Hello,

We build pick-and-place stations for a large electronics manufacturer that reopens our prices every year. We want our own pneumatic precision slide table for them: an air cylinder and a guided table in one narrow unit, to push grippers and probes out and back. We need 10,000 a year. It is a middle-priced product: cost counts, but a table that shakes or sticks would lose us the contract.

The size is 10 mm bore and 30 mm stroke (+1/0), between fixed ends. Air is 0.5 MPa, at most 0.7, proof 1.05. The empty table must still move at 0.06 MPa. On the cylinder's axis it lifts 2 kg at 100 mm/s, and carries 0.5 kg at 300 mm/s or 0.15 kg at 500 mm/s. With 0.5 kg on its top face it runs at 100 mm/s. Fully out, it holds 0.95 N m in pitch and yaw and 1.49 N m in roll. It works indoors, with some dust.

Slides stand side by side, so the width is 22 mm at most. Height is at most 52 mm, length 85 mm in and 120 mm out, without fittings. Some ride on another axis: 200 g at most.

Our plates fix these holes, in mm behind the front face and above the base:
- Body sides: through holes for M5 thread or M4 bolts, at 5/5, 5/28 and 35/28.
- Body base: M4, 13 across, at 12 and 47.
- Body rear: M4, 13 across, 5 and 28 up.
- Table front: M4, 11 across, 7.5 and 25.5 up.
- Table top: M4, 11 across, 11 and 41 behind the table's own front.

We need M5 air ports at the rear and on both sides, and room for round 4 mm cylinder switches on either side.

The maker is an ordinary pneumatics firm. It has moulding, casting, machining, presswork and finishing in house or nearby, and the usual trade suppliers.

## Design

**1. Force is easy; the ends are the hard load**

With a 4 mm rod, the 10 mm bore pushes on 78.5 mm² and pulls on 66 mm². At 0.5 MPa that is 39 N out and 33 N in. Lifting 2 kg takes 20 N, so the weaker direction is enough.

The moving parts weigh about 0.05 kg by estimate. The energy at the ends is then ½ × 0.55 × 0.3² = 0.025 J for the 0.5 kg load, and ½ × 0.20 × 0.5² = 0.025 J for the 0.15 kg load. The 2 kg load brings only 0.010 J. I design the ends for 0.025 J.

**2. The guide goes on top of the cylinder**

A size 7 ball carriage is 17 mm wide. Laid flat beside a 10 mm bore it makes 27 mm before any wall, against a limit of 22. Set on edge it is 8 mm, but with the bore and a 6 mm table leg that is still 24. Stacked, the body is 20 wide and the whole slide 47 high.

A plain sliding guide would be cheaper. Over the same 16.5 mm length, 0.95 N m presses its ends with 58 N each. At a friction of 0.15 that costs 2 × 58 × 0.15 = 17 N, half of the pull. So I buy a stainless rail and carriage.

- The carriage's steel is 16.5 long, between the standard and the long block, with a static pitch limit of 3.5 N m. It is made to order, a supply risk that stays open until a maker agrees to 10,000 a year.
- With caps, wipers and screw heads it is 24.5 long. Adding 30.4 of travel gives 54.9, so the rail is 60.
- The rail sits in a milled seat 1 mm deep, inside a channel with 1.2 mm walls that shield its sides.

**3. An L-shaped table that locates itself**

The table is 69 long and 19 wide, with a 6 mm top leg and a 7.5 mm front leg. The pitch limit equals 17 N at its front edge, 55.75 mm ahead of the carriage's middle. At the rear pair of tooling holes the top leg has 11 mm of width left, so the stress is 17 × 41 / (11 × 6² / 6) = 11 MPa.

A channel 1 mm deep under the top leg fits over the carriage with 0.12 mm of room. One flank is the datum and is pressed home while the screws are tightened. The rail's seat works the same way, so nobody has to align the table.

**4. The rod may push and pull, but not guide**

If the rod were fixed rigidly to the table, rail and rod bush would fight each other. With the table home, only 9.5 mm of rod lies between nut and bush. An offset of 0.1 mm beyond the bush's clearance would bend the rod with 3 × 200,000 × 0.1 × 1.975 / 9.5² = 1,300 MPa, far more than it bears.

So the joint floats. Two M3 nuts have sleeves that lock against each other inside the table's hole. They leave the leg 0.05 mm of play along the rod and 0.3 mm a side across it. The nuts are 10 across flats, so that they span the 6.2 hole. The inner one seats on a neck of the rod, which sets the stroke without adjustment.

**5. Soft ends, on the rod's axis**

A hard stop that gives 0.05 mm would answer 0.025 J with 2 × 0.025 / 0.00005 = 1,000 N. A load 12 mm off the axis would then tip the carriage with 12 N m.

Urethane bumpers 2 mm thick should keep the peak near 200 N, with 0.55 mm of give: ½ × 200 × 0.00055 = 0.025 + 55 × 0.00055 J. This is an estimate, still to be tested. Taking off 55 N of air force leaves 145 N of inertia, and at 12 mm that is 1.7 N m, half of the carriage's limit.

- Going out, a bumper on the rod meets the rod bush.
- Coming home, the piston meets a second bumper on the rear cover, which takes about nine tenths of the knock. At the same moment the front leg meets a small urethane tip in a stud below the rod.

**6. Air ways that the piston seal never crosses**

The rear ports stay open for hoses: the upper one extends the table, the lower one retracts it. Cross drillings join each to a port on either side, and four flush M5 plugs close those. The lower port's drill runs on as a gallery to the front chamber. Two pressed balls close the short drillings into the bore.

At 500 mm/s, air passes the 2 mm drillings at 500 × 78.5 / 3.14 = 12.5 m/s. The seal's groove runs between 18.35 and 50.75 mm behind the front face, while the drillings end at 15.5 and begin at 51.5. With the rear bumper squeezed by its full 0.6, 0.15 is left.

At 0.06 MPa the pull is only 4 N. The piston seal is therefore a soft, lightly squeezed ring, and the piston's thread is blind so that no air leaks along it. A ring magnet ahead of the piston works the switches. The slide itself has no cables.

**7. How each piece is made at 10,000 a year**

- **Body:** extruded 6063-T6, sawn, milled, reamed and anodised. Cut from bar, the four undercut switch grooves would each need passes with a special cutter; the die gives them free.
- **Table:** a slice of its own L-shaped extrusion, so the die makes its radii. Top, front leg and register are milled in one set-up, which keeps them square.
- **Rod:** stainless 303, turned, broached, then ground and polished for the seal.
- **Piston, magnet holder, rear cover:** turned 6061-T6.
- **Nuts and stop stud:** turned free-cutting steel, nickel plated. The nuts start as hexagon bar.
- **Bumpers and stop tip:** moulded TPU. One bumper shape serves both ends.
- **Magnet washer:** die cut from nitrile sheet.
- **Bought:** guide, screws, magnet, seals, O-ring, sintered bush, retaining ring, balls and plugs.

**8. Assembly and service**

1. Press in the two balls, then the stud with its tip.
2. From the rear, fit the rod seal, then the bush that shuts its pocket.
3. Build the piston on the rod and slide it in, with a sleeve over the thread.
4. Fit the cover, its retaining ring and the side plugs.
5. Screw down the rail against its datum flank. Move the carriage back to reach the front screws.
6. Run the inner nut to the neck, slide on the table and screw it to the carriage.
7. With the table home, lock the outer nut at 0.3 N m, holding the rod by the hexagon socket in its end.
8. Test for leaks, and for smooth travel at the lowest pressure.

For a new piston seal, take off the outer nut, table, inner nut and retaining ring. Cover and piston then come out at the rear. The rod seal stays shut in behind its pressed bush, and isn't meant to be changed in service.

**9. Check against the brief**

| Target | Verdict |
|---|---|
| Stroke 30, +1/0 | 30.4 as drawn; spread and bumper give to be tested |
| 2 kg at 100 mm/s | Lift met: 20 N of 33 N; landing to be tested |
| 0.5 kg at 300 and 0.15 kg at 500 mm/s | 0.025 J each; bumpers to be tested |
| 0.5 kg on top at 100 mm/s | 48 N if the knock falls in line with speed (145 / 3), 71 N if the air pushes in full (√(55² + 2 × 2.75 × 200 / 0.55)). At 30.5 mm that is 1.5 to 2.2 N m of 3.5, with the load's centre at the face; open for taller loads, see below; to be tested |
| Pitch 0.95 N m | Met against the 3.5 N m static limit |
| Yaw 0.95, roll 1.49 N m | To be confirmed with the guide's supplier |
| Moves at 0.06 MPa | Breakaway estimated at 2.9 N of 4 N; to be tested |
| Proof 1.05 MPa | 1.05 × 5 / 1.39 = 4 MPa in the thinnest wall round the pressurised bore; leaks to be tested |
| Width, height | Met: 20 of 22 and 47 of 52 mm |
| Length in, out | Met: 76.8 of 85 and 107.2 of 120 mm |
| Mass 200 g | About 150 to 160 g by estimate; to be weighed |
| Holes, ports, switches | Met: holes drawn at the brief's places, M5 ports at the rear and both sides, 4.2 mm grooves for 4 mm switches |
| No shake; dust | To be tested |
| Price | Not costed; to be worked out for 10,000 a year before release |

Weak spots still open:

- A load on top has less margin than one on the axis. With its centre 19 mm above the face, a knock of 71 N would reach the carriage's 3.5 N m. A 0.5 kg steel block covering the table's top is 49 mm high and gives 71 × (30.5 + 24) = 3.9 N m, a miss if the air pushes in full. We must ask the buyer how high his loads are; such a one needs a longer carriage.
- With the table out, the rear 34 mm of the rail lies open from above. If dust gets into the carriage in the test, it needs better wipers.
- The rear bumper can give 0.6 mm before the piston meets metal, close to the 0.55 estimated. If it gives more, the cover's spigot must be shortened, by less than the seal's 0.15.
- The bush rests on a narrow shoulder: 200 N on 3.5 mm² is 57 MPa. If it settles under repeated knocks, the bush must be wider.
- The stud's hole opens a window in the thread of the lower side mounting hole. If that thread strips in a tightening test, the stud's hole must end short of it.

And one hazard: without air, nothing holds the table, and 2 kg lifted upright would drop onto a hand below. So our mounting instructions, still to be written, must demand a guard for upright slides that keeps hands out from under the load until it is down. The guard is part of the station, not of the slide, because its size depends on the load and on the room around it. The buyer has yet to agree to fit it. A check valve in the port would hold the load too. It wants more than 0.06 MPa to open, but lifting 2 kg takes 20 / 66 = 0.3 MPa anyway, so we must offer him that as well.

design.py (build123d, millimetres) builds the pieces and their assembly, and ends with product, the parts list, where each made piece names the folder of its shop programs. Its other words: bodies: what moves as one, the first standing still; joins: how the copies of a body hold; joints: a tree, each at 0 in the pose drawn; stops: copies that meet at the end of a range; order: each copy with the way it comes from, and how far; show: about six seconds of the product at work; stands: false if it is held, hung or bolted down; mounted: what a wall, door or bench holds; yearly: how many are made in a year; spec: the ratings, loads, sizes and flows of such a product; aside: pushed off its place meanwhile; drives: what moves each axis; tools: tool points with their payload.

FILE: design.py
"""Pneumatic compact slide, bore 10, stroke 30.

X runs from the body's front face to its rear, Y from the base to the table, Z across the width.
Round pieces are built along their own Z, which points to the rear when they are fitted; the inner nut is turned round."""
import math

from build123d import *


# ---- the cylinder
BORE = 10
STROKE = 30  # as sold: +1 / 0
OVERSTROKE = 0.4  # with the bumpers' give, it puts the stroke in the middle of that band
TRAVEL = STROKE + OVERSTROKE
ROD = 4
ROD_Y = 16.5  # rod above the base
WORKING_MPA = 0.5
HIGHEST_MPA = 0.7
SPEED = 500  # mm/s
PAYLOAD_KG = 2
KNOCK_N = 200  # a bumper's force when 0.025 J arrive at the highest pressure

# ---- ISO metric coarse threads
M1_2, M2, M3, M4, M5 = 1.2, 2, 3, 4, 5
PITCH = {M1_2: 0.25, M2: 0.4, M3: 0.5, M4: 0.7, M5: 0.8}
TAP_DRILL = {M2: 1.6, M3: 2.5, M4: 3.3, M5: 4.2}
DRILL_POINT = 140  # carbide drills
MOUTH = 0.2  # chamfer at the mouth of a hole
LEAD_IN = 0.3  # chamfer on what is put into something
SEAL_LEAD_ANGLE = 30  # to the axis: the seals' lead-ins on bore, rod and cover

# ---- miniature ball guide, size 7: standard section and hole patterns; the block is made to order, between the standard and the long one
RAIL_L = 60
RAIL_W = 7
RAIL_H = 4.8
RAIL_X = 1  # its front end behind the body's front face
RAIL_FIRST = 10  # first screw from that end: all four miss the cross holes and the upper rear port
RAIL_PITCH = 15
RAIL_SCREWS = 4
RAIL_SINK = 2.3
GUIDE_H = 8  # rail's underside to block's top
GUIDE_EDGE = 0.2  # chamfer on rail and block
GUIDE_FIT = 0.12  # room beside the rail in the body's seat, and beside the block in the table's register
GUIDE_ASIDE = GUIDE_FIT / 2  # that room lies on the near side: the far flanks are the datums, and hold rail and table on the middle plane
BLOCK_L = 16.5
BLOCK_W = 17
BLOCK_LIFT = 1.5  # block's underside above the rail's
BLOCK_PLAY = 0.15  # round the rail; the balls carry
BLOCK_HOLES = (8, 12)  # along, across
BLOCK_THREAD = 2.5
CAP_T = 2.7
CAP_INSET = 0.25  # caps and wipers stand back from the block's top and sides
CAP_SCREW_L, CAP_SCREW_HEAD, CAP_SCREW_HEAD_H, CAP_SCREW_HOLE = 5, 2.2, 0.5, 1.3  # M1.2
CAP_SCREW_Y, CAP_SCREW_ACROSS, CAP_TAPPED = 6.1, 7, 2.2
WIPER_T = 0.8
WIPER_PLAY = 0.02
GUIDE_BALL = 1.5
BALLS_IN_CIRCUIT = 26
BALL_CAGE = 0.4
BALL_Y = 3.2  # above the rail's underside
BALL_Z = 3.7  # loaded row, from the middle
BALL_TURN = 1.4  # radius from the loaded row to the return hole
RACE_R = 0.76
RETURN_D = 1.7

# ---- socket screws ISO 4762 M2, class 12.9, tightened to 0.3 N m; port plugs ISO 4026 M5
RAIL_SCREW_L, BLOCK_SCREW_L = 6, 4
SCREW_HEAD, SCREW_HEAD_H, SCREW_KEY, SCREW_SOCKET = 3.8, 2, 1.5, 1.1
SCREW_HOLE = 2.4
SCREW_SINK_D = 4.2
PLUG_L = 4  # it goes flush into any of the six ports
PLUG_KEY, PLUG_SOCKET, PLUG_CHAMFER = 2.5, 2, 0.4
PLUG_SUNK = 0.1
PLUG_TURN = 30

# ---- body: the extruded section
BODY_L = STROKE + 35
BODY_H = 39
BODY_W = 20
BODY_EDGE_R = 0.4
GROOVE_D = 4.2  # for round 4 mm cylinder switches
GROOVE_MOUTH = 3.2
GROOVE_DEPTH = 4.9
GROOVE_PITCH = 9
RIB_BACK = 0.2  # the rib between two grooves stands back from the mounting face
CHANNEL_W = 17.6
SEAT_DEPTH = 1  # the rail's milled seat in the channel's floor
SEAT_W = RAIL_W + GUIDE_FIT

# ---- return stop
STUD_Y = 7
STUD_D, STUD_L = 5, 3
STUD_HOLE, STUD_HOLE_DEPTH = 3, 7.5  # it runs on across the lower mounting hole, and opens a window in its thread
STUD_DRILL, STUD_REAMED = 2.8, 2.5
STUD_SHANK_D, STUD_SHANK_L = STUD_HOLE + 0.06, 1.7
TIP_D, TIP_H = 3.2, 1.3
TIP_STEM_L = 2.3  # the tip stands on its pocket's floor, so that its whole length gives
TIP_HOLE = TIP_D + 0.2  # room to bulge
TIP_GROOVE_D, TIP_GROOVE_FROM = 4, 1.3  # in the stud, down to the floor, for the tip's barb
TIP_BARB_D, TIP_BARB_AT, TIP_BARB_LAND = 3.9, 1.4, 0.3

# ---- table
TABLE_L = 69
TABLE_W = 19
TABLE_TOP = 47
TABLE_FOOT = 1  # its lower end above the base
TOP_T = 6
FRONT_T = 7.5
HOME_GAP = STUD_L + TIP_H  # front leg to body, retracted: the whole stroke is run when it touches the stop
TABLE_CORNER_R = 2
TABLE_INNER_R = 1.5
TABLE_EDGE_R = 0.8
SLOT_W = 11
SLOT_DEPTH = 3
SLOT_EDGE_R = 1
SOCKET_ROOM = 14.5  # round the outer nut, for a socket spanner
TABLE_ROD_HOLE = 6.2  # the nuts' sleeves float in it
TOOL_ACROSS = 11  # M4 tooling holes
TOOL_TOP_X = (11, 41)
TOOL_FRONT_PITCH = 18
BLOCK_BACK = 5  # the block's steel ends so far before the table's rear end
TABLE_SINK = 3  # counterbores of the block's screws
REGISTER_DEPTH = 1  # a channel under the top leg, open to the rear: its far flank locates and clocks the table on the block
REGISTER_W = BLOCK_W + GUIDE_FIT
REGISTER_R = 6  # its run-out ahead of the block
REGISTER_FLARE = 3  # length of the lead-in at its mouth

REGISTER_Y = TABLE_TOP - TOP_T + REGISTER_DEPTH
SEAT_Y = REGISTER_Y - GUIDE_H
CHANNEL_Y = SEAT_Y + SEAT_DEPTH
TABLE_X = -(TRAVEL + HOME_GAP + FRONT_T)
BLOCK_ON_TABLE = TABLE_L - BLOCK_BACK - BLOCK_L / 2
BLOCK_X = TABLE_X + BLOCK_ON_TABLE
REGISTER_X = BLOCK_ON_TABLE - BLOCK_L / 2 - CAP_T  # where its flat floor begins
RAIL_HOLES = [RAIL_FIRST + k * RAIL_PITCH for k in range(RAIL_SCREWS)]
TABLE_SCREWS = [(BLOCK_ON_TABLE + i * BLOCK_HOLES[0] / 2, k * BLOCK_HOLES[1] / 2) for i in (-1, 1) for k in (-1, 1)]  # x, z
CAP_SCREWS = [(CAP_SCREW_Y, k * CAP_SCREW_ACROSS / 2) for k in (-1, 1)]  # y, z
TOP_HOLES = [(x, k * TOOL_ACROSS / 2) for x in TOOL_TOP_X for k in (-1, 1)]  # x, z
FRONT_HOLES = [(ROD_Y + i * TOOL_FRONT_PITCH / 2, k * TOOL_ACROSS / 2) for i in (-1, 1) for k in (-1, 1)]  # y, z

# ---- body: mounting holes
MOUNT_X = 5
MOUNT_PITCH_X = 30
MOUNT_PITCH_Y = 23
MOUNT_SINK_D = 7.5  # takes the head of ISO 4762 M4
MOUNT_SINK = 4.5
FIX_ACROSS = 13  # M4 holes in base and rear
FIX_THREAD = 7.1  # to the tap's tip: 6 is full thread
FIX_DRILLED = 8.3
BASE_X = (12, 47)
RAIL_THREAD = 4.2
RAIL_DRILLED = 4.8

MOUNT_ROWS = (ROD_Y - MOUNT_PITCH_Y / 2, ROD_Y + MOUNT_PITCH_Y / 2)
MOUNT_HOLES = [(MOUNT_X, MOUNT_ROWS[0]), (MOUNT_X, MOUNT_ROWS[1]), (MOUNT_X + MOUNT_PITCH_X, MOUNT_ROWS[1])]  # x, y
BASE_HOLES = [(x, k * FIX_ACROSS / 2) for x in BASE_X for k in (-1, 1)]  # x, z
REAR_HOLES = [(y, k * FIX_ACROSS / 2) for y in MOUNT_ROWS for k in (-1, 1)]  # y, z

# ---- body: ports M5 x 0.8 and air ways
PORT_X = BODY_L - 12.5
PORT_PITCH = 20
PORT_MOUTH = 0.4
PORT_THREAD = 6.4  # all six, to the tap's tip: 4.6 is full thread, for a plug or the stud of an ISO 16030 fitting
REAR_DRILLED = 7.6  # the upper rear port
PASSAGE_D = 2
PASSAGE_REACH = BORE / 2 - 1  # drilled so near to the bore's axis
FRONT_PASSAGE_X = 14.5  # drilled up from the base, through the gallery, into the front chamber
GALLERY_END = FRONT_PASSAGE_X + 1  # the lower rear port's tap drill runs on to here
BASE_BALL = 4
TOP_BALL = 3  # closes the drilling to the rear chamber, under the rail
BALL_TIGHT = 0.05
BALL_SUNK = 0.2
BALL_PREDRILL = 0.15  # the reamer's stock
BALL_SEAT = 0.9  # reamed so many ball diameters deep

RETRACT_Y, EXTEND_Y = ROD_Y - PORT_PITCH / 2, ROD_Y + PORT_PITCH / 2
SIDE_PORTS = [(PORT_X, RETRACT_Y), (PORT_X, EXTEND_Y)]

# ---- body: the bore
FRONT_WALL = 11.6  # it carries the rod's seal and bush, which both go in through the bore
ROD_HOLE = 4.4  # clear of the rod
BORE_DRILL = 9.7  # its point leaves the funnel to the bush's seat
BORE_UNREAMED = 0.6  # at its blind end
BUSH_D, BUSH_L, BUSH_EDGE = 8, 4, 0.2  # sintered bush ISO 2795 in an H7 seat: it guides the rod and shuts the seal's pocket
ROD_SEAL_OD = 7
ROD_SEAL_H = 2.1
ROD_SEAL_POCKET, ROD_SEAL_MOUTH = 2.4, 0.15  # length, and its broken edge: the seal goes in heel first, led by its own taper
ROD_SEAL_LIP = 0.15  # each lip is drawn so far into what it presses on
COVER_SEAT_D = 11
RING_T, RING_LUG, RING_B, RING_HOLE, RING_GAP = 1, 3.3, 1.5, 1.2, 3  # DIN 472 11 x 1
RING_GROOVE_D, RING_GROOVE_W, RING_EDGE = 11.4, 1.1, 1

RING_GROOVE_X = BODY_L - RING_EDGE - RING_GROOVE_W
BUSH_X = FRONT_WALL - BUSH_L
ROD_SEAL_X = BUSH_X - ROD_SEAL_POCKET

# ---- rod and nuts
ROD_D = ROD - 0.05  # as ground
ROD_TIP = 0.4  # behind the table's front face
ROD_CHAMFER = 0.4  # both ends are M3: to below the threads' roots
ROD_KEY, ROD_SOCKET = 1.5, 1.6  # hexagon socket in the outer end: a key holds the rod while piston and nuts go on
ROD_PILOT, ROD_PILOT_DEPTH = 1.55, 2.2
RELIEF_D, RELIEF_L = 2.3, 1.3  # behind the outer thread
NECK_D = 3.5  # the inner nut's shoulder; like the thread, it is thinner than the rod seal's lip
NECK_L = 1.2
NUT_AF = 10
NUT_T = 2.4
NUT_CHAMFER_ANGLE = 30
NUT_FACE_D = 9.8
# A floating joint: the nuts' sleeves lock against each other inside the table's hole, so that the rod only pushes and pulls, and the rail alone guides.
JOINT_PLAY = 0.05  # along the rod, between the nuts and the front leg
NUT_SLEEVE_D, NUT_SLEEVE_L = 5.6, (FRONT_T - SLOT_DEPTH + JOINT_PLAY) / 2

# ---- what rides on the rod's inner end
BUMPER_D, BUMPER_HOLE, BUMPER_T, BUMPER_R = 7.5, 3.7, 2, 0.4
BUMPER_RECESS_D, BUMPER_LIP = 4.8, 0.7  # the lip grips the rod, or catches behind the cover's barb
MAGNET_D, MAGNET_HOLE, MAGNET_T, MAGNET_R = 9, 5, 2, 0.2
WASHER_D, WASHER_T, WASHER_SQUEEZE = 8, 1, 0.25
HOLDER_D, HOLDER_FLANGE, HOLDER_HOLE = 8.5, 1, 3.05
SLEEVE_D = MAGNET_HOLE - 0.15
PISTON_D, PISTON_L = BORE - 0.3, 4  # it floats on its seal; the rod's bush guides it
HUB_D, HUB_L = BUMPER_D, 3.5
PISTON_GROOVE_D, PISTON_GROOVE_W = 7, 2
PISTON_SEAL_W, PISTON_SEAL_WAIST, PISTON_SEAL_SQUEEZE = 1.5, 1.1, 0.1  # a soft, lightly squeezed ring, so that the lowest pressure starts the piston
PISTON_THREAD, PISTON_DRILLED = 5.3, 6.1  # blind, so that no air passes the seal along the thread
STUB_ENGAGED, STUB_THREAD = 1.5 * M3, 5.7
EDGE = 0.1  # broken edge on a narrow seat

HOLDER_X = FRONT_WALL + BUMPER_T
HOLDER_L = HOLDER_FLANGE + MAGNET_T + WASHER_T - WASHER_SQUEEZE
PISTON_X = HOLDER_X + HOLDER_L
ROD_X = TABLE_X + ROD_TIP
ROD_NECK = FRONT_T + NUT_T - ROD_TIP
ROD_THREAD = ROD_NECK - RELIEF_L
ROD_SHOULDER = HOLDER_X - ROD_X
ROD_L = PISTON_X + STUB_ENGAGED - ROD_X

# ---- rear cover
COVER_HEAD_D = COVER_SEAT_D - 0.1
COVER_NOSE_D, COVER_NOSE_L = BORE - 0.1, 3.4  # it carries the O-ring into the bore itself, clear of the retaining ring's groove
COVER_PLAY = 0.2  # between its cone and the seat's, so that the ring always finds its groove
SPIGOT_D, SPIGOT_L = 3.8, 1.4  # carries the rear bumper
BARB_D, BARB_L = 4.5, 0.5
ORING_BORE, ORING_CORD = 8, 1
ORING_GROOVE_D, ORING_GROOVE_W = 8.4, 1.4

COVER_X = PISTON_X + PISTON_L + HUB_L + TRAVEL + BUMPER_T  # its inner face: the piston meets the rear bumper as the table meets the stop tip
COVER_L = RING_GROOVE_X + RING_GROOVE_W - RING_T - COVER_X
ORING_AT = COVER_NOSE_L / 2

UP = (Align.CENTER, Align.CENTER, Align.MIN)
DOWN = (Align.CENTER, Align.CENTER, Align.MAX)


def point_length(d):
    """Height of a drill's point."""
    return d / 2 / math.tan(math.radians(DRILL_POINT / 2))


def lead_length(large, small):
    """Length of a seal's lead-in between two diameters."""
    return (large - small) / 2 / math.tan(math.radians(SEAL_LEAD_ANGLE))


COVER_SEAT_X = COVER_X + COVER_NOSE_L + lead_length(COVER_SEAT_D, COVER_NOSE_D) - COVER_PLAY  # where the seat's cone begins
BORE_END = FRONT_WALL + point_length(BORE_DRILL - BUSH_D)  # where the funnel begins


def hole(*steps, mouth=0.0, pointed=True):
    """The room of a stepped hole that goes down from z = 0; steps are (diameter, depth)."""
    outline, top = [(0, 0), (steps[0][0] / 2 + mouth, 0)], mouth
    for d, depth in steps:
        outline += [(d / 2, -top), (d / 2, -depth)]
        top = depth
    outline.append((0, -top - pointed * point_length(steps[-1][0])))
    with BuildPart(mode=Mode.PRIVATE) as room:
        with BuildSketch(Plane.XZ):
            Polygon(*dict.fromkeys(outline), align=None)
        revolve(axis=Axis.Z)
    return room.part


def on(points, outward):
    """Planes at points of a face, with z out of the metal."""
    return [Plane(origin=p, z_dir=outward).location for p in points]


def circles(part, radius, z=None):
    """The round edges of that radius on a turned piece, at one height or at all."""
    return [e for e in part.edges().filter_by(GeomType.CIRCLE) if abs(e.radius - radius) < 1e-4 and (z is None or abs(e.arc_center.Z - z) < 1e-4)]


def body_section():
    """The body's extruded section: y along the sketch's x, z along its y."""
    with BuildSketch(mode=Mode.PRIVATE) as section:
        Rectangle(BODY_H, BODY_W, align=(Align.MIN, Align.CENTER))
        with Locations((CHANNEL_Y, 0)):
            Rectangle(BODY_H, CHANNEL_W, align=(Align.MIN, Align.CENTER), mode=Mode.SUBTRACT)
        with Locations((ROD_Y, 0)):
            with GridLocations(GROOVE_PITCH, BODY_W - 2 * GROOVE_DEPTH + GROOVE_D, 2, 2):
                Circle(GROOVE_D / 2, mode=Mode.SUBTRACT)
            with GridLocations(GROOVE_PITCH, BODY_W, 2, 2):
                Rectangle(GROOVE_MOUTH, 2 * GROOVE_DEPTH - GROOVE_D, mode=Mode.SUBTRACT)
            with GridLocations(1, BODY_W, 1, 2):
                Rectangle(GROOVE_PITCH, 2 * RIB_BACK, mode=Mode.SUBTRACT)
        fillet([v for v in section.vertices() if abs(v.Y) > BODY_W / 2 - GROOVE_DEPTH + GROOVE_D / 2], BODY_EDGE_R)
    return section.sketch


def ball_seat(ball, depth):
    """Steps of a drilling that a pressed ball closes."""
    return (ball - BALL_TIGHT, BALL_SEAT * ball), (ball - BALL_TIGHT - BALL_PREDRILL, depth)


def make_body():
    section = body_section()
    cut = Mode.SUBTRACT
    with BuildPart() as body:
        with BuildSketch(Plane.YZ):
            add(section)
        extrude(amount=BODY_L)
        with Locations((0, SEAT_Y, GUIDE_ASIDE)):  # the rail's seat
            Box(BODY_L, BODY_H, SEAT_W, align=(Align.MIN, Align.MIN, Align.CENTER), mode=cut)
        chamfer([body.edges().sort_by_distance((BODY_L / 2, CHANNEL_Y, GUIDE_ASIDE + side * SEAT_W / 2))[0] for side in (-1, 1)], LEAD_IN)

        # rod hole, seal pocket, bush seat, bore, cover seat and ring groove
        with BuildSketch(Plane.XY.shift_origin((0, ROD_Y, 0))):
            Polygon(
                (0, 0), (0, ROD_HOLE / 2 + MOUTH), (MOUTH, ROD_HOLE / 2),
                (ROD_SEAL_X, ROD_HOLE / 2), (ROD_SEAL_X, ROD_SEAL_OD / 2),
                (BUSH_X - ROD_SEAL_MOUTH, ROD_SEAL_OD / 2), (BUSH_X, ROD_SEAL_OD / 2 + ROD_SEAL_MOUTH),
                (BUSH_X, BUSH_D / 2), (FRONT_WALL, BUSH_D / 2), (BORE_END, BORE_DRILL / 2),
                (BORE_END + BORE_UNREAMED, BORE_DRILL / 2), (BORE_END + BORE_UNREAMED, BORE / 2),
                (COVER_SEAT_X - lead_length(COVER_SEAT_D, BORE), BORE / 2), (COVER_SEAT_X, COVER_SEAT_D / 2),
                (RING_GROOVE_X, COVER_SEAT_D / 2), (RING_GROOVE_X, RING_GROOVE_D / 2),
                (RING_GROOVE_X + RING_GROOVE_W, RING_GROOVE_D / 2), (RING_GROOVE_X + RING_GROOVE_W, COVER_SEAT_D / 2),
                (BODY_L - lead_length(2 * MOUTH, 0), COVER_SEAT_D / 2), (BODY_L, COVER_SEAT_D / 2 + MOUTH), (BODY_L, 0),
                align=None)
        revolve(axis=Axis((0, ROD_Y, 0), (1, 0, 0)), mode=cut)

        # both sides: counterbored mounting holes, and ports on two cross drillings
        for side in (1, -1):
            z = side * BODY_W / 2
            with Locations(on([(x, y, z) for x, y in MOUNT_HOLES], (0, 0, side))):
                add(hole((MOUNT_SINK_D, MOUNT_SINK), mouth=MOUTH, pointed=False), mode=cut)
                with Locations((0, 0, -MOUNT_SINK)):
                    add(hole((M5, BODY_W / 2 - MOUNT_SINK), mouth=MOUTH, pointed=False), mode=cut)
            with Locations(on([(x, y, z) for x, y in SIDE_PORTS], (0, 0, side))):
                add(hole((M5, PORT_THREAD), (TAP_DRILL[M5], BODY_W / 2), mouth=PORT_MOUTH, pointed=False), mode=cut)

        # base and rear: M4 mounting holes
        with Locations(on([(x, 0, z) for x, z in BASE_HOLES], (0, -1, 0)) + on([(BODY_L, y, z) for y, z in REAR_HOLES], (1, 0, 0))):
            add(hole((M4, FIX_THREAD), (TAP_DRILL[M4], FIX_DRILLED), mouth=MOUTH), mode=cut)

        # retracting air: rear port, gallery, and the drilling from the base into the front chamber
        with Locations(on([(BODY_L, RETRACT_Y, 0)], (1, 0, 0))):
            add(hole((M5, PORT_THREAD), (TAP_DRILL[M5], BODY_L - GALLERY_END), mouth=MOUTH), mode=cut)
        with Locations(on([(FRONT_PASSAGE_X, 0, 0)], (0, -1, 0))):
            add(hole(*ball_seat(BASE_BALL, RETRACT_Y), mouth=LEAD_IN), mode=cut)
            add(hole((PASSAGE_D, ROD_Y - PASSAGE_REACH)), mode=cut)

        # extending air: rear port, and the drilling from the rail's seat into the rear chamber
        with Locations(on([(BODY_L, EXTEND_Y, 0)], (1, 0, 0))):
            add(hole((M5, PORT_THREAD), (TAP_DRILL[M5], REAR_DRILLED), mouth=MOUTH, pointed=False), mode=cut)
            add(hole((PASSAGE_D, BODY_L - PORT_X)), mode=cut)
        with Locations(on([(PORT_X, SEAT_Y, 0)], (0, 1, 0))):
            add(hole(*ball_seat(TOP_BALL, SEAT_Y - EXTEND_Y), mouth=LEAD_IN), mode=cut)
            add(hole((PASSAGE_D, SEAT_Y - ROD_Y - PASSAGE_REACH)), mode=cut)

        # rail screws and stop stud
        with Locations(on([(RAIL_X + x, SEAT_Y, 0) for x in RAIL_HOLES], (0, 1, 0))):
            add(hole((M2, RAIL_THREAD), (TAP_DRILL[M2], RAIL_DRILLED), mouth=MOUTH), mode=cut)
        with Locations(on([(0, STUD_Y, 0)], (-1, 0, 0))):
            add(hole((STUD_HOLE, STUD_REAMED), (STUD_DRILL, STUD_HOLE_DEPTH), mouth=MOUTH), mode=cut)
    return body.part


# The table's outline from its front face: x, y and the radius of each corner.
TABLE_OUTLINE = [
    (0, TABLE_FOOT, TABLE_EDGE_R), (FRONT_T, TABLE_FOOT, TABLE_INNER_R), (FRONT_T, TABLE_TOP - TOP_T, TABLE_INNER_R),
    (TABLE_L, TABLE_TOP - TOP_T, TABLE_EDGE_R), (TABLE_L, TABLE_TOP, TABLE_EDGE_R), (0, TABLE_TOP, TABLE_CORNER_R),
    (0, ROD_Y + SLOT_W / 2, SLOT_EDGE_R), (SLOT_DEPTH, ROD_Y + SLOT_W / 2, TABLE_INNER_R),
    (SLOT_DEPTH, ROD_Y - SLOT_W / 2, TABLE_INNER_R), (0, ROD_Y - SLOT_W / 2, SLOT_EDGE_R)]


def table_section():
    """The table's extruded section."""
    with BuildSketch(mode=Mode.PRIVATE) as section:
        Polygon(*[(x, y) for x, y, _ in TABLE_OUTLINE], align=None)
        for x, y, radius in TABLE_OUTLINE:
            fillet(section.vertices().sort_by_distance((x, y, 0))[0], radius)
    return section.sketch


def make_table():
    section = table_section()
    cut = Mode.SUBTRACT
    with BuildPart() as table:
        with BuildSketch():
            add(section)
        extrude(amount=TABLE_W / 2, both=True)

        # front leg: room for the outer nut, rod hole, tooling holes
        with Locations(on([(0, ROD_Y, 0)], (-1, 0, 0))):
            add(hole((SOCKET_ROOM, SLOT_DEPTH), pointed=False), mode=cut)
            with Locations((0, 0, -SLOT_DEPTH)):
                add(hole((TABLE_ROD_HOLE, FRONT_T - SLOT_DEPTH), mouth=LEAD_IN), mode=cut)
        with Locations(on([(0, y, z) for y, z in FRONT_HOLES], (-1, 0, 0))):
            add(hole((M4, FRONT_T), mouth=MOUTH), mode=cut)

        # top leg: the block's register, with a lead-in on each flank
        with BuildSketch(Plane.XY.offset(GUIDE_ASIDE)):
            with Locations(((REGISTER_X + TABLE_L) / 2, REGISTER_Y - REGISTER_R)):
                SlotCenterToCenter(TABLE_L - REGISTER_X, 2 * REGISTER_R)
        extrude(amount=REGISTER_W / 2, both=True, mode=cut)
        with BuildSketch(Plane.ZX.offset(REGISTER_Y)):
            with Locations((GUIDE_ASIDE, 0)):
                Polygon(
                    (-REGISTER_W / 2, TABLE_L - REGISTER_FLARE), (REGISTER_W / 2, TABLE_L - REGISTER_FLARE),
                    (REGISTER_W / 2 + LEAD_IN, TABLE_L), (-REGISTER_W / 2 - LEAD_IN, TABLE_L), align=None)
        extrude(amount=-REGISTER_DEPTH, mode=cut)

        # top leg: tooling holes, and the block's screws
        with Locations(on([(x, TABLE_TOP, z) for x, z in TOP_HOLES], (0, 1, 0))):
            add(hole((M4, TOP_T), mouth=MOUTH), mode=cut)
        with Locations(on([(x, TABLE_TOP, z) for x, z in TABLE_SCREWS], (0, 1, 0))):
            add(hole((SCREW_SINK_D, TABLE_SINK), (SCREW_HOLE, TOP_T), mouth=MOUTH), mode=cut)
    return table.part


def make_piston_rod():
    neck_end = ROD_NECK + NECK_L
    with BuildPart() as rod:
        with BuildSketch(Plane.XZ):
            Polygon(
                (0, 0), (M3 / 2, 0), (M3 / 2, ROD_THREAD), (RELIEF_D / 2, ROD_THREAD), (RELIEF_D / 2, ROD_NECK),
                (NECK_D / 2, ROD_NECK), (NECK_D / 2, neck_end), (ROD_D / 2, neck_end + lead_length(ROD_D, NECK_D)),
                (ROD_D / 2, ROD_SHOULDER), (M3 / 2, ROD_SHOULDER), (M3 / 2, ROD_L), (0, ROD_L), align=None)
        revolve(axis=Axis.Z)
        chamfer(circles(rod, M3 / 2, 0) + circles(rod, M3 / 2, ROD_L), ROD_CHAMFER)
        with Locations(on([(0, 0, 0)], (0, 0, -1))):
            add(hole((ROD_PILOT, ROD_PILOT_DEPTH), mouth=EDGE), mode=Mode.SUBTRACT)
        with BuildSketch():
            RegularPolygon(ROD_KEY / 2, 6, major_radius=False)
        extrude(amount=ROD_SOCKET, mode=Mode.SUBTRACT)
    return rod.part


def nut_blank_outline(d):
    """Radius and height of the nut's double cone, out to diameter d."""
    drop = (d - NUT_FACE_D) / 2 * math.tan(math.radians(NUT_CHAMFER_ANGLE))
    return [(NUT_FACE_D / 2, 0), (d / 2, drop), (d / 2, NUT_T - drop), (NUT_FACE_D / 2, NUT_T)]


def make_rod_nut():
    with BuildPart() as nut:
        with BuildSketch():
            RegularPolygon(NUT_AF / 2, 6, major_radius=False)
        extrude(amount=NUT_T)
        with BuildSketch(Plane.XZ):
            Polygon((0, 0), *nut_blank_outline(1.2 * NUT_AF), (0, NUT_T), align=None)
        revolve(axis=Axis.Z, mode=Mode.INTERSECT)
        Cylinder(NUT_SLEEVE_D / 2, NUT_T + NUT_SLEEVE_L, align=UP)
        Hole(M3 / 2)
        chamfer(circles(nut, M3 / 2, NUT_T + NUT_SLEEVE_L), EDGE)
        chamfer(circles(nut, NUT_SLEEVE_D / 2, NUT_T + NUT_SLEEVE_L), LEAD_IN)
    return nut.part


def make_piston():
    with BuildPart() as piston:
        Cylinder(PISTON_D / 2, PISTON_L, align=UP)
        Cylinder(HUB_D / 2, PISTON_L + HUB_L, align=UP)
        chamfer(circles(piston, PISTON_D / 2), LEAD_IN)
        chamfer(circles(piston, HUB_D / 2, PISTON_L + HUB_L), MOUTH)
        with BuildSketch(Plane.XZ):  # the seal's groove
            with Locations((PISTON_GROOVE_D / 2, PISTON_L / 2)):
                Rectangle(BORE, PISTON_GROOVE_W, align=(Align.MIN, Align.CENTER))
        revolve(axis=Axis.Z, mode=Mode.SUBTRACT)
        with Locations(on([(0, 0, 0)], (0, 0, -1))):
            add(hole((M3, PISTON_THREAD), (TAP_DRILL[M3], PISTON_DRILLED), mouth=MOUTH), mode=Mode.SUBTRACT)
    return piston.part


def make_magnet_holder():
    with BuildPart() as holder:
        Cylinder(HOLDER_D / 2, HOLDER_FLANGE, align=UP)
        Cylinder(SLEEVE_D / 2, HOLDER_L, align=UP)
        Hole(HOLDER_HOLE / 2)
        chamfer(circles(holder, HOLDER_D / 2), MOUTH)
        chamfer(circles(holder, SLEEVE_D / 2, HOLDER_L), LEAD_IN)
        chamfer(circles(holder, HOLDER_HOLE / 2), EDGE)
    return holder.part


def make_rear_cover():
    with BuildPart() as cover:
        with BuildSketch(Plane.XZ):
            Polygon(
                (0, -SPIGOT_L), (BARB_D / 2, -SPIGOT_L), (BARB_D / 2, BARB_L - SPIGOT_L), (SPIGOT_D / 2, BARB_L - SPIGOT_L),
                (SPIGOT_D / 2, 0), (COVER_NOSE_D / 2 - LEAD_IN, 0), (COVER_NOSE_D / 2, lead_length(2 * LEAD_IN, 0)),
                (COVER_NOSE_D / 2, COVER_NOSE_L), (COVER_HEAD_D / 2, COVER_NOSE_L + lead_length(COVER_HEAD_D, COVER_NOSE_D)),
                (COVER_HEAD_D / 2, COVER_L), (0, COVER_L), align=None)
            with Locations((ORING_GROOVE_D / 2, ORING_AT)):
                Rectangle(BORE, ORING_GROOVE_W, align=(Align.MIN, Align.CENTER), mode=Mode.SUBTRACT)
        revolve(axis=Axis.Z)
        chamfer(circles(cover, BARB_D / 2, -SPIGOT_L), LEAD_IN)
        chamfer(circles(cover, COVER_HEAD_D / 2, COVER_L), EDGE)
    return cover.part


def make_stop_stud():
    with BuildPart() as stud:
        Cylinder(STUD_D / 2, STUD_L, align=DOWN)
        Cylinder(STUD_SHANK_D / 2, STUD_SHANK_L, align=UP)
        chamfer(circles(stud, STUD_SHANK_D / 2, STUD_SHANK_L), LEAD_IN)
        chamfer(circles(stud, STUD_D / 2, -STUD_L), MOUTH)
        with Locations(on([(0, 0, -STUD_L)], (0, 0, -1))):
            add(hole((TIP_HOLE, TIP_STEM_L), mouth=MOUTH, pointed=False), mode=Mode.SUBTRACT)
        with Locations((0, 0, TIP_GROOVE_FROM - STUD_L)):
            Cylinder(TIP_GROOVE_D / 2, TIP_STEM_L - TIP_GROOVE_FROM, align=UP, mode=Mode.SUBTRACT)
    return stud.part


def make_stop_tip():
    dome = ((TIP_D / 2) ** 2 + TIP_H**2) / (2 * TIP_H)
    with BuildPart() as tip:
        with Locations((0, 0, dome - TIP_H)):
            Sphere(dome)
        split(bisect_by=Plane.XY, keep=Keep.BOTTOM)
        with BuildSketch(Plane.XZ):  # the stem and its barb
            Polygon(
                (0, 0), (TIP_D / 2, 0), (TIP_D / 2, TIP_BARB_AT), (TIP_BARB_D / 2, TIP_BARB_AT),
                (TIP_BARB_D / 2, TIP_BARB_AT + TIP_BARB_LAND), (TIP_D / 2, TIP_STEM_L), (0, TIP_STEM_L), align=None)
        revolve(axis=Axis.Z)
    return tip.part


def make_bumper():
    with BuildPart() as bumper:
        Cylinder(BUMPER_D / 2, BUMPER_T, align=UP)
        Hole(BUMPER_HOLE / 2)
        Cylinder(BUMPER_RECESS_D / 2, BUMPER_T - BUMPER_LIP, align=UP, mode=Mode.SUBTRACT)
        fillet(circles(bumper, BUMPER_D / 2), BUMPER_R)
        chamfer(circles(bumper, BUMPER_HOLE / 2, BUMPER_T), LEAD_IN)
    return bumper.part


def make_magnet_washer():
    with BuildPart() as washer:
        Cylinder(WASHER_D / 2, WASHER_T, align=UP)
        Hole(MAGNET_HOLE / 2)
    return washer.part


# ---- bought parts
def make_ring_magnet():
    with BuildPart() as magnet:
        Cylinder(MAGNET_D / 2, MAGNET_T, align=UP)
        Hole(MAGNET_HOLE / 2)
        fillet(magnet.edges().filter_by(GeomType.CIRCLE), MAGNET_R)
    return magnet.part


def make_piston_seal():
    """A double-acting ring, thickest in the middle of its section, as wide as it is before the bore squeezes it."""
    inner, outer = PISTON_GROOVE_D / 2 - PISTON_SEAL_SQUEEZE, BORE / 2 + PISTON_SEAL_SQUEEZE
    with BuildPart() as seal:
        with BuildSketch(Plane.XZ):
            with Locations(((inner + outer) / 2, 0)):
                SlotOverall(outer - inner, PISTON_SEAL_WAIST)
                Circle(PISTON_SEAL_W / 2)
        revolve(axis=Axis.Z)
    return seal.part


def make_rod_seal():
    """A U-cup: the heel on z = 0, the lips open toward the pressure."""
    r, w, h = ROD / 2, (ROD_SEAL_OD - ROD) / 2, ROD_SEAL_H
    with BuildPart() as seal:
        with BuildSketch(Plane.XZ):
            Polygon(
                (r + 0.05 * w, 0), (r + 0.95 * w, 0), (r + 0.95 * w, 0.4 * h), (r + w + ROD_SEAL_LIP, 0.85 * h), (r + 0.95 * w, h),
                (r + 0.72 * w, h), (r + 0.56 * w, 0.5 * h), (r + 0.44 * w, 0.5 * h), (r + 0.28 * w, h),
                (r + 0.05 * w, h), (ROD_D / 2 - ROD_SEAL_LIP, 0.85 * h), (r + 0.05 * w, 0.4 * h), align=None)
        revolve(axis=Axis.Z)
    return seal.part


def make_rod_bush():
    with BuildPart() as bush:
        Cylinder(BUSH_D / 2, BUSH_L, align=UP)
        Hole(ROD / 2)
        chamfer(bush.edges().filter_by(GeomType.CIRCLE), BUSH_EDGE)
    return bush.part


def make_cover_o_ring():
    with BuildPart() as ring:
        Torus((ORING_BORE + ORING_CORD) / 2, ORING_CORD / 2)
    return ring.part


def make_retaining_ring():
    outer = RING_GROOVE_D / 2
    reach, across = outer - RING_LUG + RING_HOLE, RING_GAP / 2 + RING_HOLE  # a plier hole from the ring's middle, and from the gap's
    turn = math.asin(across / reach)
    with BuildPart() as ring:
        with BuildSketch() as flat:
            Circle(outer + RING_B)
            with Locations((0, -0.2 * RING_B)):
                Circle(outer - 0.8 * RING_B, mode=Mode.SUBTRACT)  # it thins toward its lugs
            with Locations(Location((0, 0, 0), (0, 0, math.degrees(turn)))):
                with Locations((-RING_GAP / 4, -outer)):
                    Rectangle(2 * RING_HOLE + RING_GAP / 2, 2 * RING_LUG)
            mirror(about=Plane.YZ)
            Circle(outer, mode=Mode.INTERSECT)
            Rectangle(RING_GAP, 2 * outer, align=(Align.CENTER, Align.MAX), mode=Mode.SUBTRACT)
            fillet(flat.vertices(), 0.2 * RING_B)
            with Locations(*[(side * across, -reach * math.cos(turn)) for side in (-1, 1)]):
                Circle(RING_HOLE / 2, mode=Mode.SUBTRACT)
        extrude(amount=RING_T)
    return ring.part


def make_socket_screw(length):
    with BuildPart() as screw:
        Cylinder(SCREW_HEAD / 2, SCREW_HEAD_H, align=UP)
        Cylinder(M2 / 2, length, align=DOWN)
        chamfer(circles(screw, SCREW_HEAD / 2, SCREW_HEAD_H) + circles(screw, M2 / 2, -length), MOUTH)
        with BuildSketch(Plane.XY.offset(SCREW_HEAD_H)):
            RegularPolygon(SCREW_KEY / 2, 6, major_radius=False)
        extrude(amount=-SCREW_SOCKET, mode=Mode.SUBTRACT)
    return screw.part


def make_rail_screw():
    return make_socket_screw(RAIL_SCREW_L)


def make_block_screw():
    return make_socket_screw(BLOCK_SCREW_L)


def make_port_plug():
    with BuildPart() as plug:
        Cylinder(M5 / 2, PLUG_L, align=DOWN)
        chamfer(circles(plug, M5 / 2), PLUG_CHAMFER)
        with BuildSketch():
            RegularPolygon(PLUG_KEY / 2, 6, major_radius=False)
        extrude(amount=-PLUG_SOCKET, mode=Mode.SUBTRACT)
    return plug.part


def make_ball(d):
    with BuildPart() as ball:
        Sphere(d / 2)
    return ball.part


def make_base_ball():
    return make_ball(BASE_BALL)


def make_top_ball():
    return make_ball(TOP_BALL)


def rail_section(play=0.0):
    """The rail with its two raceways, grown by the play: height along the sketch's x."""
    with BuildSketch(mode=Mode.PRIVATE) as section:
        Rectangle(RAIL_H + play, RAIL_W + 2 * play, align=(Align.MIN, Align.CENTER))
        chamfer(section.vertices(), GUIDE_EDGE)
        with Locations((BALL_Y, BALL_Z), (BALL_Y, -BALL_Z)):
            Circle(RACE_R - play, mode=Mode.SUBTRACT)
    return section.sketch


def make_guide_rail():
    section = rail_section()
    with BuildPart() as rail:
        with BuildSketch(Plane.YZ):
            add(section)
        extrude(amount=RAIL_L)
        with Locations(on([(x, RAIL_H, 0) for x in RAIL_HOLES], (0, 1, 0))):
            CounterBoreHole(SCREW_HOLE / 2, SCREW_SINK_D / 2, RAIL_SINK)
    return rail.part


def saddle(inset, play, screw):
    """The section that block, caps and wipers share: it straddles the rail, and has two holes for the caps' screws."""
    rail = rail_section(play)
    with BuildSketch(mode=Mode.PRIVATE) as section:
        with Locations((BLOCK_LIFT, 0)):
            Rectangle(GUIDE_H - BLOCK_LIFT - inset, BLOCK_W - 2 * inset, align=(Align.MIN, Align.CENTER))
        chamfer(section.vertices(), GUIDE_EDGE)
        add(rail, mode=Mode.SUBTRACT)
        if screw:
            with Locations(*CAP_SCREWS):
                Circle(CAP_SCREW_HOLE / 2, mode=Mode.SUBTRACT)
    return section.sketch


def make_guide_block():
    section = saddle(0, BLOCK_PLAY, screw=False)
    with BuildPart() as block:
        with BuildSketch(Plane.YZ):
            add(section)
            with Locations((BALL_Y, 0)):
                with GridLocations(1, 2 * BALL_Z, 1, 2):  # raceways
                    Circle(RACE_R, mode=Mode.SUBTRACT)
                with GridLocations(1, 2 * BALL_Z + 4 * BALL_TURN, 1, 2):  # return holes
                    Circle(RETURN_D / 2, mode=Mode.SUBTRACT)
        extrude(amount=BLOCK_L / 2, both=True)
        with Locations(on([(x - BLOCK_ON_TABLE, GUIDE_H, z) for x, z in TABLE_SCREWS], (0, 1, 0))):
            Cylinder(M2 / 2, BLOCK_THREAD, align=DOWN, mode=Mode.SUBTRACT)
        for end in (-1, 1):
            with Locations(on([(end * BLOCK_L / 2, y, z) for y, z in CAP_SCREWS], (end, 0, 0))):
                Cylinder(M1_2 / 2, CAP_TAPPED, align=DOWN, mode=Mode.SUBTRACT)
    return block.part


def make_return_cap():
    section = saddle(CAP_INSET, BLOCK_PLAY, screw=True)
    with BuildPart() as cap:
        with BuildSketch(Plane.YZ):
            add(section)
        extrude(amount=CAP_T)
        with Locations(on([(0, BALL_Y, k * (BALL_Z + BALL_TURN)) for k in (-1, 1)], (0, 1, 0))):
            Torus(BALL_TURN, RETURN_D / 2, mode=Mode.SUBTRACT)  # the balls' turns
    return cap.part


def make_end_wiper():
    section = saddle(CAP_INSET, WIPER_PLAY, screw=True)
    with BuildPart() as wiper:
        with BuildSketch(Plane.YZ):
            add(section)
        extrude(amount=WIPER_T)
    return wiper.part


def make_cap_screw():
    with BuildPart() as screw:
        Cylinder(CAP_SCREW_HEAD / 2, CAP_SCREW_HEAD_H, align=UP)
        fillet(circles(screw, CAP_SCREW_HEAD / 2, CAP_SCREW_HEAD_H), CAP_SCREW_HEAD_H / 2)
        Cylinder(M1_2 / 2, CAP_SCREW_L, align=DOWN)
        with Locations((0, 0, CAP_SCREW_HEAD_H)):  # cross recess
            with PolarLocations(0, 2, angular_range=180):
                Box(M1_2, M1_2 / 4, CAP_SCREW_HEAD_H, mode=Mode.SUBTRACT)
    return screw.part


def make_ball_circuit():
    """One of the block's two circuits: a loaded row, a turn, the return row, a turn."""
    with BuildPart() as circuit:
        with BuildSketch(Plane.XZ):
            SlotCenterToCenter(BLOCK_L, 2 * BALL_TURN + BALL_CAGE)
            SlotCenterToCenter(BLOCK_L, 2 * BALL_TURN - BALL_CAGE, mode=Mode.SUBTRACT)
        extrude(amount=BALL_CAGE / 2, both=True)
        with BuildSketch(Plane.XZ, mode=Mode.PRIVATE) as way:
            SlotCenterToCenter(BLOCK_L, 2 * BALL_TURN)
        with Locations(*[way.sketch.wire() @ (k / BALLS_IN_CIRCUIT) for k in range(BALLS_IN_CIRCUIT)]):
            Sphere(GUIDE_BALL / 2, rotation=(90, 0, 0))
    return circuit.part


MID = BODY_W / 2


def at(x, y, z=0.0, turn=(0, 0, 0)):
    return Location((x, y, MID + z), turn)


def along_rod(x, y=ROD_Y):
    return at(x, y, turn=(0, 90, 0))


def at_block_end(end, out, y=0.0, z=0.0, tilt=0):
    return at(BLOCK_X + end * (BLOCK_L / 2 + out), SEAT_Y + y, z, (0, 90 - 90 * end + tilt, 0))

if __name__ == "__main__":
    rail_screw, block_screw, plug, nut, bumper = make_rail_screw(), make_block_screw(), make_port_plug(), make_rod_nut(), make_bumper()
    cap, wiper, cap_screw, circuit = make_return_cap(), make_end_wiper(), make_cap_screw(), make_ball_circuit()
    assembly = Compound(children=[
        at(0, 0) * make_body(),  # Body-1
        at(FRONT_PASSAGE_X, BALL_SUNK + BASE_BALL / 2) * make_base_ball(),  # Base ball-1
        at(PORT_X, SEAT_Y - BALL_SUNK - TOP_BALL / 2) * make_top_ball(),  # Top ball-1
        *[at(x, y, side * (MID - PLUG_SUNK), (90 - 90 * side, 0, PLUG_TURN)) * plug for side in (1, -1) for x, y in SIDE_PORTS],  # Port plug
        along_rod(0, STUD_Y) * make_stop_stud(),  # Stop stud-1
        along_rod(-STUD_L, STUD_Y) * make_stop_tip(),  # Stop tip-1
        along_rod(ROD_SEAL_X) * make_rod_seal(),  # Rod seal-1
        along_rod(BUSH_X) * make_rod_bush(),  # Rod bush-1
        along_rod(ROD_X) * make_piston_rod(),  # Piston rod-1
        along_rod(FRONT_WALL) * bumper,  # Bumper-1
        along_rod(HOLDER_X) * make_magnet_holder(),  # Magnet holder-1
        along_rod(HOLDER_X + HOLDER_FLANGE) * make_ring_magnet(),  # Ring magnet-1
        along_rod(PISTON_X - WASHER_T + WASHER_SQUEEZE / 2) * make_magnet_washer(),  # Magnet washer-1
        along_rod(PISTON_X) * make_piston(),  # Piston-1
        along_rod(PISTON_X + PISTON_L / 2) * make_piston_seal(),  # Piston seal-1
        along_rod(COVER_X - BUMPER_T) * bumper,  # Bumper-2
        along_rod(COVER_X) * make_rear_cover(),  # Rear cover-1
        along_rod(COVER_X + ORING_AT) * make_cover_o_ring(),  # Cover O-ring-1
        along_rod(COVER_X + COVER_L) * make_retaining_ring(),  # Retaining ring-1
        at(RAIL_X, SEAT_Y) * make_guide_rail(),  # Guide rail-1
        *[at(RAIL_X + x, SEAT_Y + RAIL_H - RAIL_SINK, turn=(-90, 0, 0)) * rail_screw for x in RAIL_HOLES],  # Rail screw
        at(BLOCK_X, SEAT_Y) * make_guide_block(),  # Guide block-1
        *[at_block_end(end, 0) * cap for end in (-1, 1)],  # Return cap
        *[at_block_end(end, CAP_T) * wiper for end in (-1, 1)],  # End wiper
        *[at_block_end(end, CAP_T + WIPER_T, y, z, 90) * cap_screw for end in (-1, 1) for y, z in CAP_SCREWS],  # Cap screw
        *[at(BLOCK_X, SEAT_Y + BALL_Y, side * (BALL_Z + BALL_TURN)) * circuit for side in (-1, 1)],  # Ball circuit
        at(TABLE_X, 0) * make_table(),  # Table-1
        *[at(TABLE_X + x, TABLE_TOP - TABLE_SINK, z, (-90, 0, 0)) * block_screw for x, z in TABLE_SCREWS],  # Block screw
        at(TABLE_X + FRONT_T + NUT_T, ROD_Y, turn=(0, -90, 0)) * nut,  # Rod nut-1
        along_rod(TABLE_X + SLOT_DEPTH - JOINT_PLAY - NUT_T) * nut,  # Rod nut-2
    ])


def copies(name, count):
    return [f"{name}-{k + 1}" for k in range(count)]


def thread(male, d, start, end):
    return {"male": male, "d": d, "pitch": PITCH[d], "from": list(start), "to": list(end)}


GUIDE = f"profile rail and carriage miniature 7, stainless, {RAIL_L} long, 1.1 kN, static pitch 3.5 N m"
CARRIAGE = ["Guide block-1", *copies("Return cap", 2), *copies("End wiper", 2), *copies("Cap screw", 4), *copies("Ball circuit", 2)]
PISTON_GROUP = ["Piston rod-1", "Bumper-1", "Magnet holder-1", "Ring magnet-1", "Magnet washer-1", "Piston-1", "Piston seal-1"]
PUSH_AREA = math.pi / 4 * BORE**2
PULL_AREA = math.pi / 4 * (BORE**2 - ROD**2)
FRONT, REAR, BELOW, ABOVE = [-1, 0, 0], [1, 0, 0], [0, -1, 0], [0, 1, 0]

product = {
    "name": "Pneumatic compact slide, bore 10, stroke 30",
    "yearly": 10000,
    "pieces": {
        "Body": {"folder": "body", "material": "aluminium 6063-T6", "finish": "silver anodised aluminium"},
        "Table": {"folder": "table", "material": "aluminium 6063-T6", "finish": "silver anodised aluminium"},
        "Piston rod": {"folder": "piston_rod", "material": "stainless steel 303", "finish": "polished stainless steel",
                       "threads": [thread(True, M3, (0, 0, 0), (0, 0, ROD_THREAD)), thread(True, M3, (0, 0, ROD_L), (0, 0, ROD_L - STUB_THREAD))]},
        "Rod nut": {"folder": "rod_nut", "material": "free-cutting steel 11SMnPb30", "finish": "nickel",
                    "threads": [thread(False, M3, (0, 0, 0), (0, 0, NUT_T + NUT_SLEEVE_L))]},
        "Piston": {"folder": "piston", "material": "aluminium 6061-T6", "finish": "aluminium",
                   "threads": [thread(False, M3, (0, 0, 0), (0, 0, PISTON_THREAD))]},
        "Magnet holder": {"folder": "magnet_holder", "material": "aluminium 6061-T6", "finish": "aluminium"},
        "Rear cover": {"folder": "rear_cover", "material": "aluminium 6061-T6", "finish": "silver anodised aluminium"},
        "Stop stud": {"folder": "stop_stud", "material": "free-cutting steel 11SMnPb30", "finish": "nickel"},
        "Stop tip": {"folder": "stop_tip", "material": "TPU", "finish": "clear"},
        "Bumper": {"folder": "bumper", "material": "TPU", "finish": "#d9cfc4 plastic"},
        "Magnet washer": {"folder": "magnet_washer", "material": "rubber NBR", "finish": "black rubber"},
        "Ring magnet": {"bought": f"ring magnet {MAGNET_D} x {MAGNET_HOLE} x {MAGNET_T}, magnetised along, neodymium", "material": "neodymium magnet", "finish": "nickel", "grams": 0.65},
        "Piston seal": {"bought": f"pneumatic piston seal {BORE} x {PISTON_GROOVE_D} x {PISTON_SEAL_W}, double-acting, low-friction, NBR 60 Shore A, 10 bar", "material": "rubber NBR", "finish": "black rubber", "grams": 0.07},
        "Rod seal": {"bought": f"pneumatic rod seal {ROD} x {ROD_SEAL_OD} x {ROD_SEAL_H}, NBR u-cup, 10 bar", "material": "rubber NBR", "finish": "black rubber", "grams": 0.05},
        "Rod bush": {"bought": f"sintered bronze bush {ROD} x {BUSH_D} x {BUSH_L}", "material": "sintered bronze SINT-A50, oil-soaked", "finish": "bronze, brass-coloured", "grams": 1.0},
        "Cover O-ring": {"bought": f"ORING {ORING_BORE}x{ORING_CORD}", "material": "rubber NBR"},
        "Retaining ring": {"bought": "bore circlip DIN 472 11 x 1, groove 11.4 x 1.1", "material": "spring steel", "finish": "blackened spring steel", "grams": 0.31},
        "Base ball": {"bought": f"BALL {BASE_BALL}", "material": "stainless steel 304"},
        "Top ball": {"bought": f"BALL {TOP_BALL}", "material": "stainless steel 304"},
        "Port plug": {"bought": f"ISO4026 M5x{PLUG_L}", "finish": "zinc steel"},
        "Rail screw": {"bought": f"ISO4762 M2x{RAIL_SCREW_L}", "finish": "blackened steel"},
        "Block screw": {"bought": f"ISO4762 M2x{BLOCK_SCREW_L}", "finish": "blackened steel"},
        "Guide rail": {"bought": GUIDE, "material": "hardened stainless steel", "finish": "ground steel", "grams": 13},
        "Guide block": {"bought": GUIDE, "material": "hardened stainless steel", "finish": "ground steel", "grams": 9.5,
                        "threads": [thread(False, M2, (x - BLOCK_ON_TABLE, GUIDE_H, z), (x - BLOCK_ON_TABLE, GUIDE_H - BLOCK_THREAD, z)) for x, z in TABLE_SCREWS]
                        + [thread(False, M1_2, (end * BLOCK_L / 2, y, z), (end * (BLOCK_L / 2 - CAP_TAPPED), y, z)) for end in (-1, 1) for y, z in CAP_SCREWS]},
        "Return cap": {"bought": GUIDE, "material": "acetal (POM)", "finish": "black plastic", "grams": 0.25},
        "End wiper": {"bought": GUIDE, "material": "rubber NBR", "finish": "black rubber", "grams": 0.08},
        "Cap screw": {"bought": GUIDE, "material": "stainless steel", "finish": "stainless steel", "grams": 0.06,
                      "threads": [thread(True, M1_2, (0, 0, 0), (0, 0, -CAP_SCREW_L))]},
        "Ball circuit": {"bought": GUIDE, "material": "hardened stainless steel", "finish": "chrome", "grams": 0.36},
    },
    "bodies": {
        "body": ["Body-1"],
        "table": ["Table-1", *copies("Block screw", 4), *copies("Rod nut", 2), *PISTON_GROUP, *CARRIAGE],
    },
    # Not in this list: threadlocker in the M2 screws, both nuts and the piston, and thread sealant on the four plugs
    "joins": [
        ["Base ball-1", "Body-1", "press"],
        ["Top ball-1", "Body-1", "press"],
        ["Stop stud-1", "Body-1", "press"],
        ["Rod bush-1", "Body-1", "press"],  # it is sold oversize; the outward knock drives it onto its shoulder
        ["Stop tip-1", "Stop stud-1", "snap"],
        ["Bumper-1", "Piston rod-1", "press"],  # it is also captive, between the holder and the bush
        ["Bumper-2", "Rear cover-1", "snap"],
        ["Retaining ring-1", "Body-1", "snap"],
    ],
    "joints": [{"name": "slide", "type": "slide", "on": "body", "moves": "table", "at": [BLOCK_X, SEAT_Y + BALL_Y, MID], "axis": REAR, "range": [0, TRAVEL]}],
    "stops": [
        {"joint": "slide", "at": 0, "between": ["Bumper-1", "Rod bush-1"]},
        {"joint": "slide", "at": TRAVEL, "between": ["Table-1", "Stop tip-1"]},
        {"joint": "slide", "at": TRAVEL, "between": ["Piston-1", "Bumper-2"]},  # the stiffer of the two: it takes nine tenths of the knock, on the rod's axis
    ],
    # Supply: air at 0.06 to 0.7 MPa from an outside 5/2 valve, to the two rear ports. The upper one extends, the lower one retracts.
    # The slide has no electrics: the switch grooves are empty. Without air nothing holds the table.
    # These forces extend it; retracting gives 33 N rated and 46 N peak
    "drives": [{"joint": "slide", "by": ["Body-1", "Piston-1"], "rated": round(WORKING_MPA * PUSH_AREA), "peak": round(HIGHEST_MPA * PUSH_AREA), "speed": SPEED, "brake": False}],
    # The payload is for upright lifting on the rod's axis at 100 mm/s; the stops allow 0.5 kg at 300 mm/s and 0.15 kg at 500.
    "tools": [{"on": "Table-1", "at": [TABLE_X, ROD_Y, MID], "payload_kg": PAYLOAD_KG}],
    "order": [
        {"put": ["Body-1"]},
        {"put": ["Base ball-1"], "from": BELOW, "travel": 10},
        {"put": ["Top ball-1"], "from": ABOVE, "travel": 15},
        {"group": "stop", "steps": [{"put": ["Stop stud-1"]}, {"put": ["Stop tip-1"], "from": FRONT, "travel": 8}]},
        {"put": ["@stop"], "from": FRONT, "travel": 10},
        {"put": ["Rod seal-1"], "from": REAR, "travel": 70},  # greased, heel first, on a mandrel
        {"put": ["Rod bush-1"], "from": REAR, "travel": 70},  # on a stepped mandrel, down to its shoulder
        {"group": "piston", "steps": [
            {"put": ["Piston rod-1"]},
            {"put": ["Magnet holder-1"], "from": REAR, "travel": 15},
            {"put": ["Ring magnet-1"], "from": REAR, "travel": 15},
            {"put": ["Magnet washer-1"], "from": REAR, "travel": 15},
            {"put": ["Piston-1"], "from": REAR, "travel": 15},  # 0.25 N m: a collet on the piston's hub, a key in the rod's socket
            {"put": ["Bumper-1"], "from": FRONT, "travel": 60},
            {"put": ["Piston seal-1"], "from": REAR, "travel": 10}]},
        {"put": ["@piston"], "from": REAR, "travel": 110},  # greased; a fitting sleeve as thick as the neck covers the thread
        {"group": "cover", "steps": [
            {"put": ["Rear cover-1"]},
            {"put": ["Cover O-ring-1"], "from": REAR, "travel": 8},
            {"put": ["Bumper-2"], "from": FRONT, "travel": 8}]},
        {"put": ["@cover"], "from": REAR, "travel": 20},
        {"put": ["Retaining ring-1"], "from": REAR, "travel": 10},
        {"put": ["Port plug-1", "Port plug-2"], "from": [0, 0, 1], "travel": 10},
        {"put": ["Port plug-3", "Port plug-4"], "from": [0, 0, -1], "travel": 10},
        {"put": ["Guide rail-1", *CARRIAGE], "from": ABOVE, "travel": 15},
        {"put": ["Rail screw-3", "Rail screw-4"], "from": ABOVE, "travel": 15},  # a clamp holds the rail against its datum flank until all four are tight
        {"put": ["Rail screw-1", "Rail screw-2"], "from": ABOVE, "travel": 15, "aside": {name: [TRAVEL, 0, 0] for name in CARRIAGE}},
        {"put": ["Rod nut-1"], "from": FRONT, "travel": 15},  # down to the neck, which sets the stroke; air holds the rod out
        {"put": ["Table-1"], "from": FRONT, "travel": 75},  # the register slides over the block, and the front leg up to the nut
        {"put": copies("Block screw", 4), "from": ABOVE, "travel": 12},  # with the register's datum flank pressed against the block
        {"put": ["Rod nut-2"], "from": FRONT, "travel": 10},  # locked with the table pushed home, where the bush centres the rod; 0.3 N m against the inner nut: a socket spanner, with the key through it in the rod
    ],
    "show": [
        {"move": {"slide": TRAVEL}, "seconds": 1.5},
        {"move": {"slide": 0}, "seconds": 1.5},
        {"move": {"slide": TRAVEL}, "seconds": 0.75},
        {"move": {"slide": 0}, "seconds": 0.75},
        {"move": {"slide": TRAVEL}, "seconds": 0.75},
        {"move": {"slide": 0}, "seconds": 0.75},
    ],
    "stands": False,
    "mounted": ["Body-1"],  # in use it is bolted down by its base, its rear or either side
    "spec": {
        "size": [BODY_L - TABLE_X, TABLE_TOP, BODY_W],
        "grams": 150,
        "mates": [["Body-1", "M5"], ["Body-1", "M4"], ["Table-1", "M4"]],
        "work": [{"drive": "slide", "by": "fluid", "out": "slide", "travel": STROKE, "newtons": round(0.7 * WORKING_MPA * PULL_AREA), "rated": round(WORKING_MPA * PULL_AREA)}],
        "loads": [
            {"in": "Body-1", "bar": 10.5},  # proof pressure
            {"joint": "slide", "newtons": KNOCK_N},
            {"on": "Table-1", "newtons": 17, "way": BELOW, "at": [TABLE_X, TABLE_TOP, MID]},  # 0.95 N m in pitch
            {"on": "Table-1", "newtons": 17, "way": [0, 0, -1], "at": [TABLE_X, ROD_Y, MID]},  # 0.95 N m in yaw; it also bears 1.49 N m in roll
            {"on": "Table-1", "newtons": 48, "way": FRONT, "at": [TABLE_X + sum(TOOL_TOP_X) / 2, TABLE_TOP, MID]},  # the knock of 0.5 kg on the top, at 100 mm/s
        ],
        "flows": [
            {"of": "air", "bar": 10 * HIGHEST_MPA, "in": [BODY_L - 1, EXTEND_Y, MID], "out": [PORT_X, ROD_Y + BORE / 2 - 0.6, MID], "open": {"slide": TRAVEL}, "bore": 1},
            {"of": "air", "bar": 10 * HIGHEST_MPA, "in": [BODY_L - 1, RETRACT_Y, MID], "out": [FRONT_WALL + 1.3, ROD_Y - BORE / 2 + 0.6, MID], "open": {"slide": 0}, "bore": 1},
        ],
    },
}
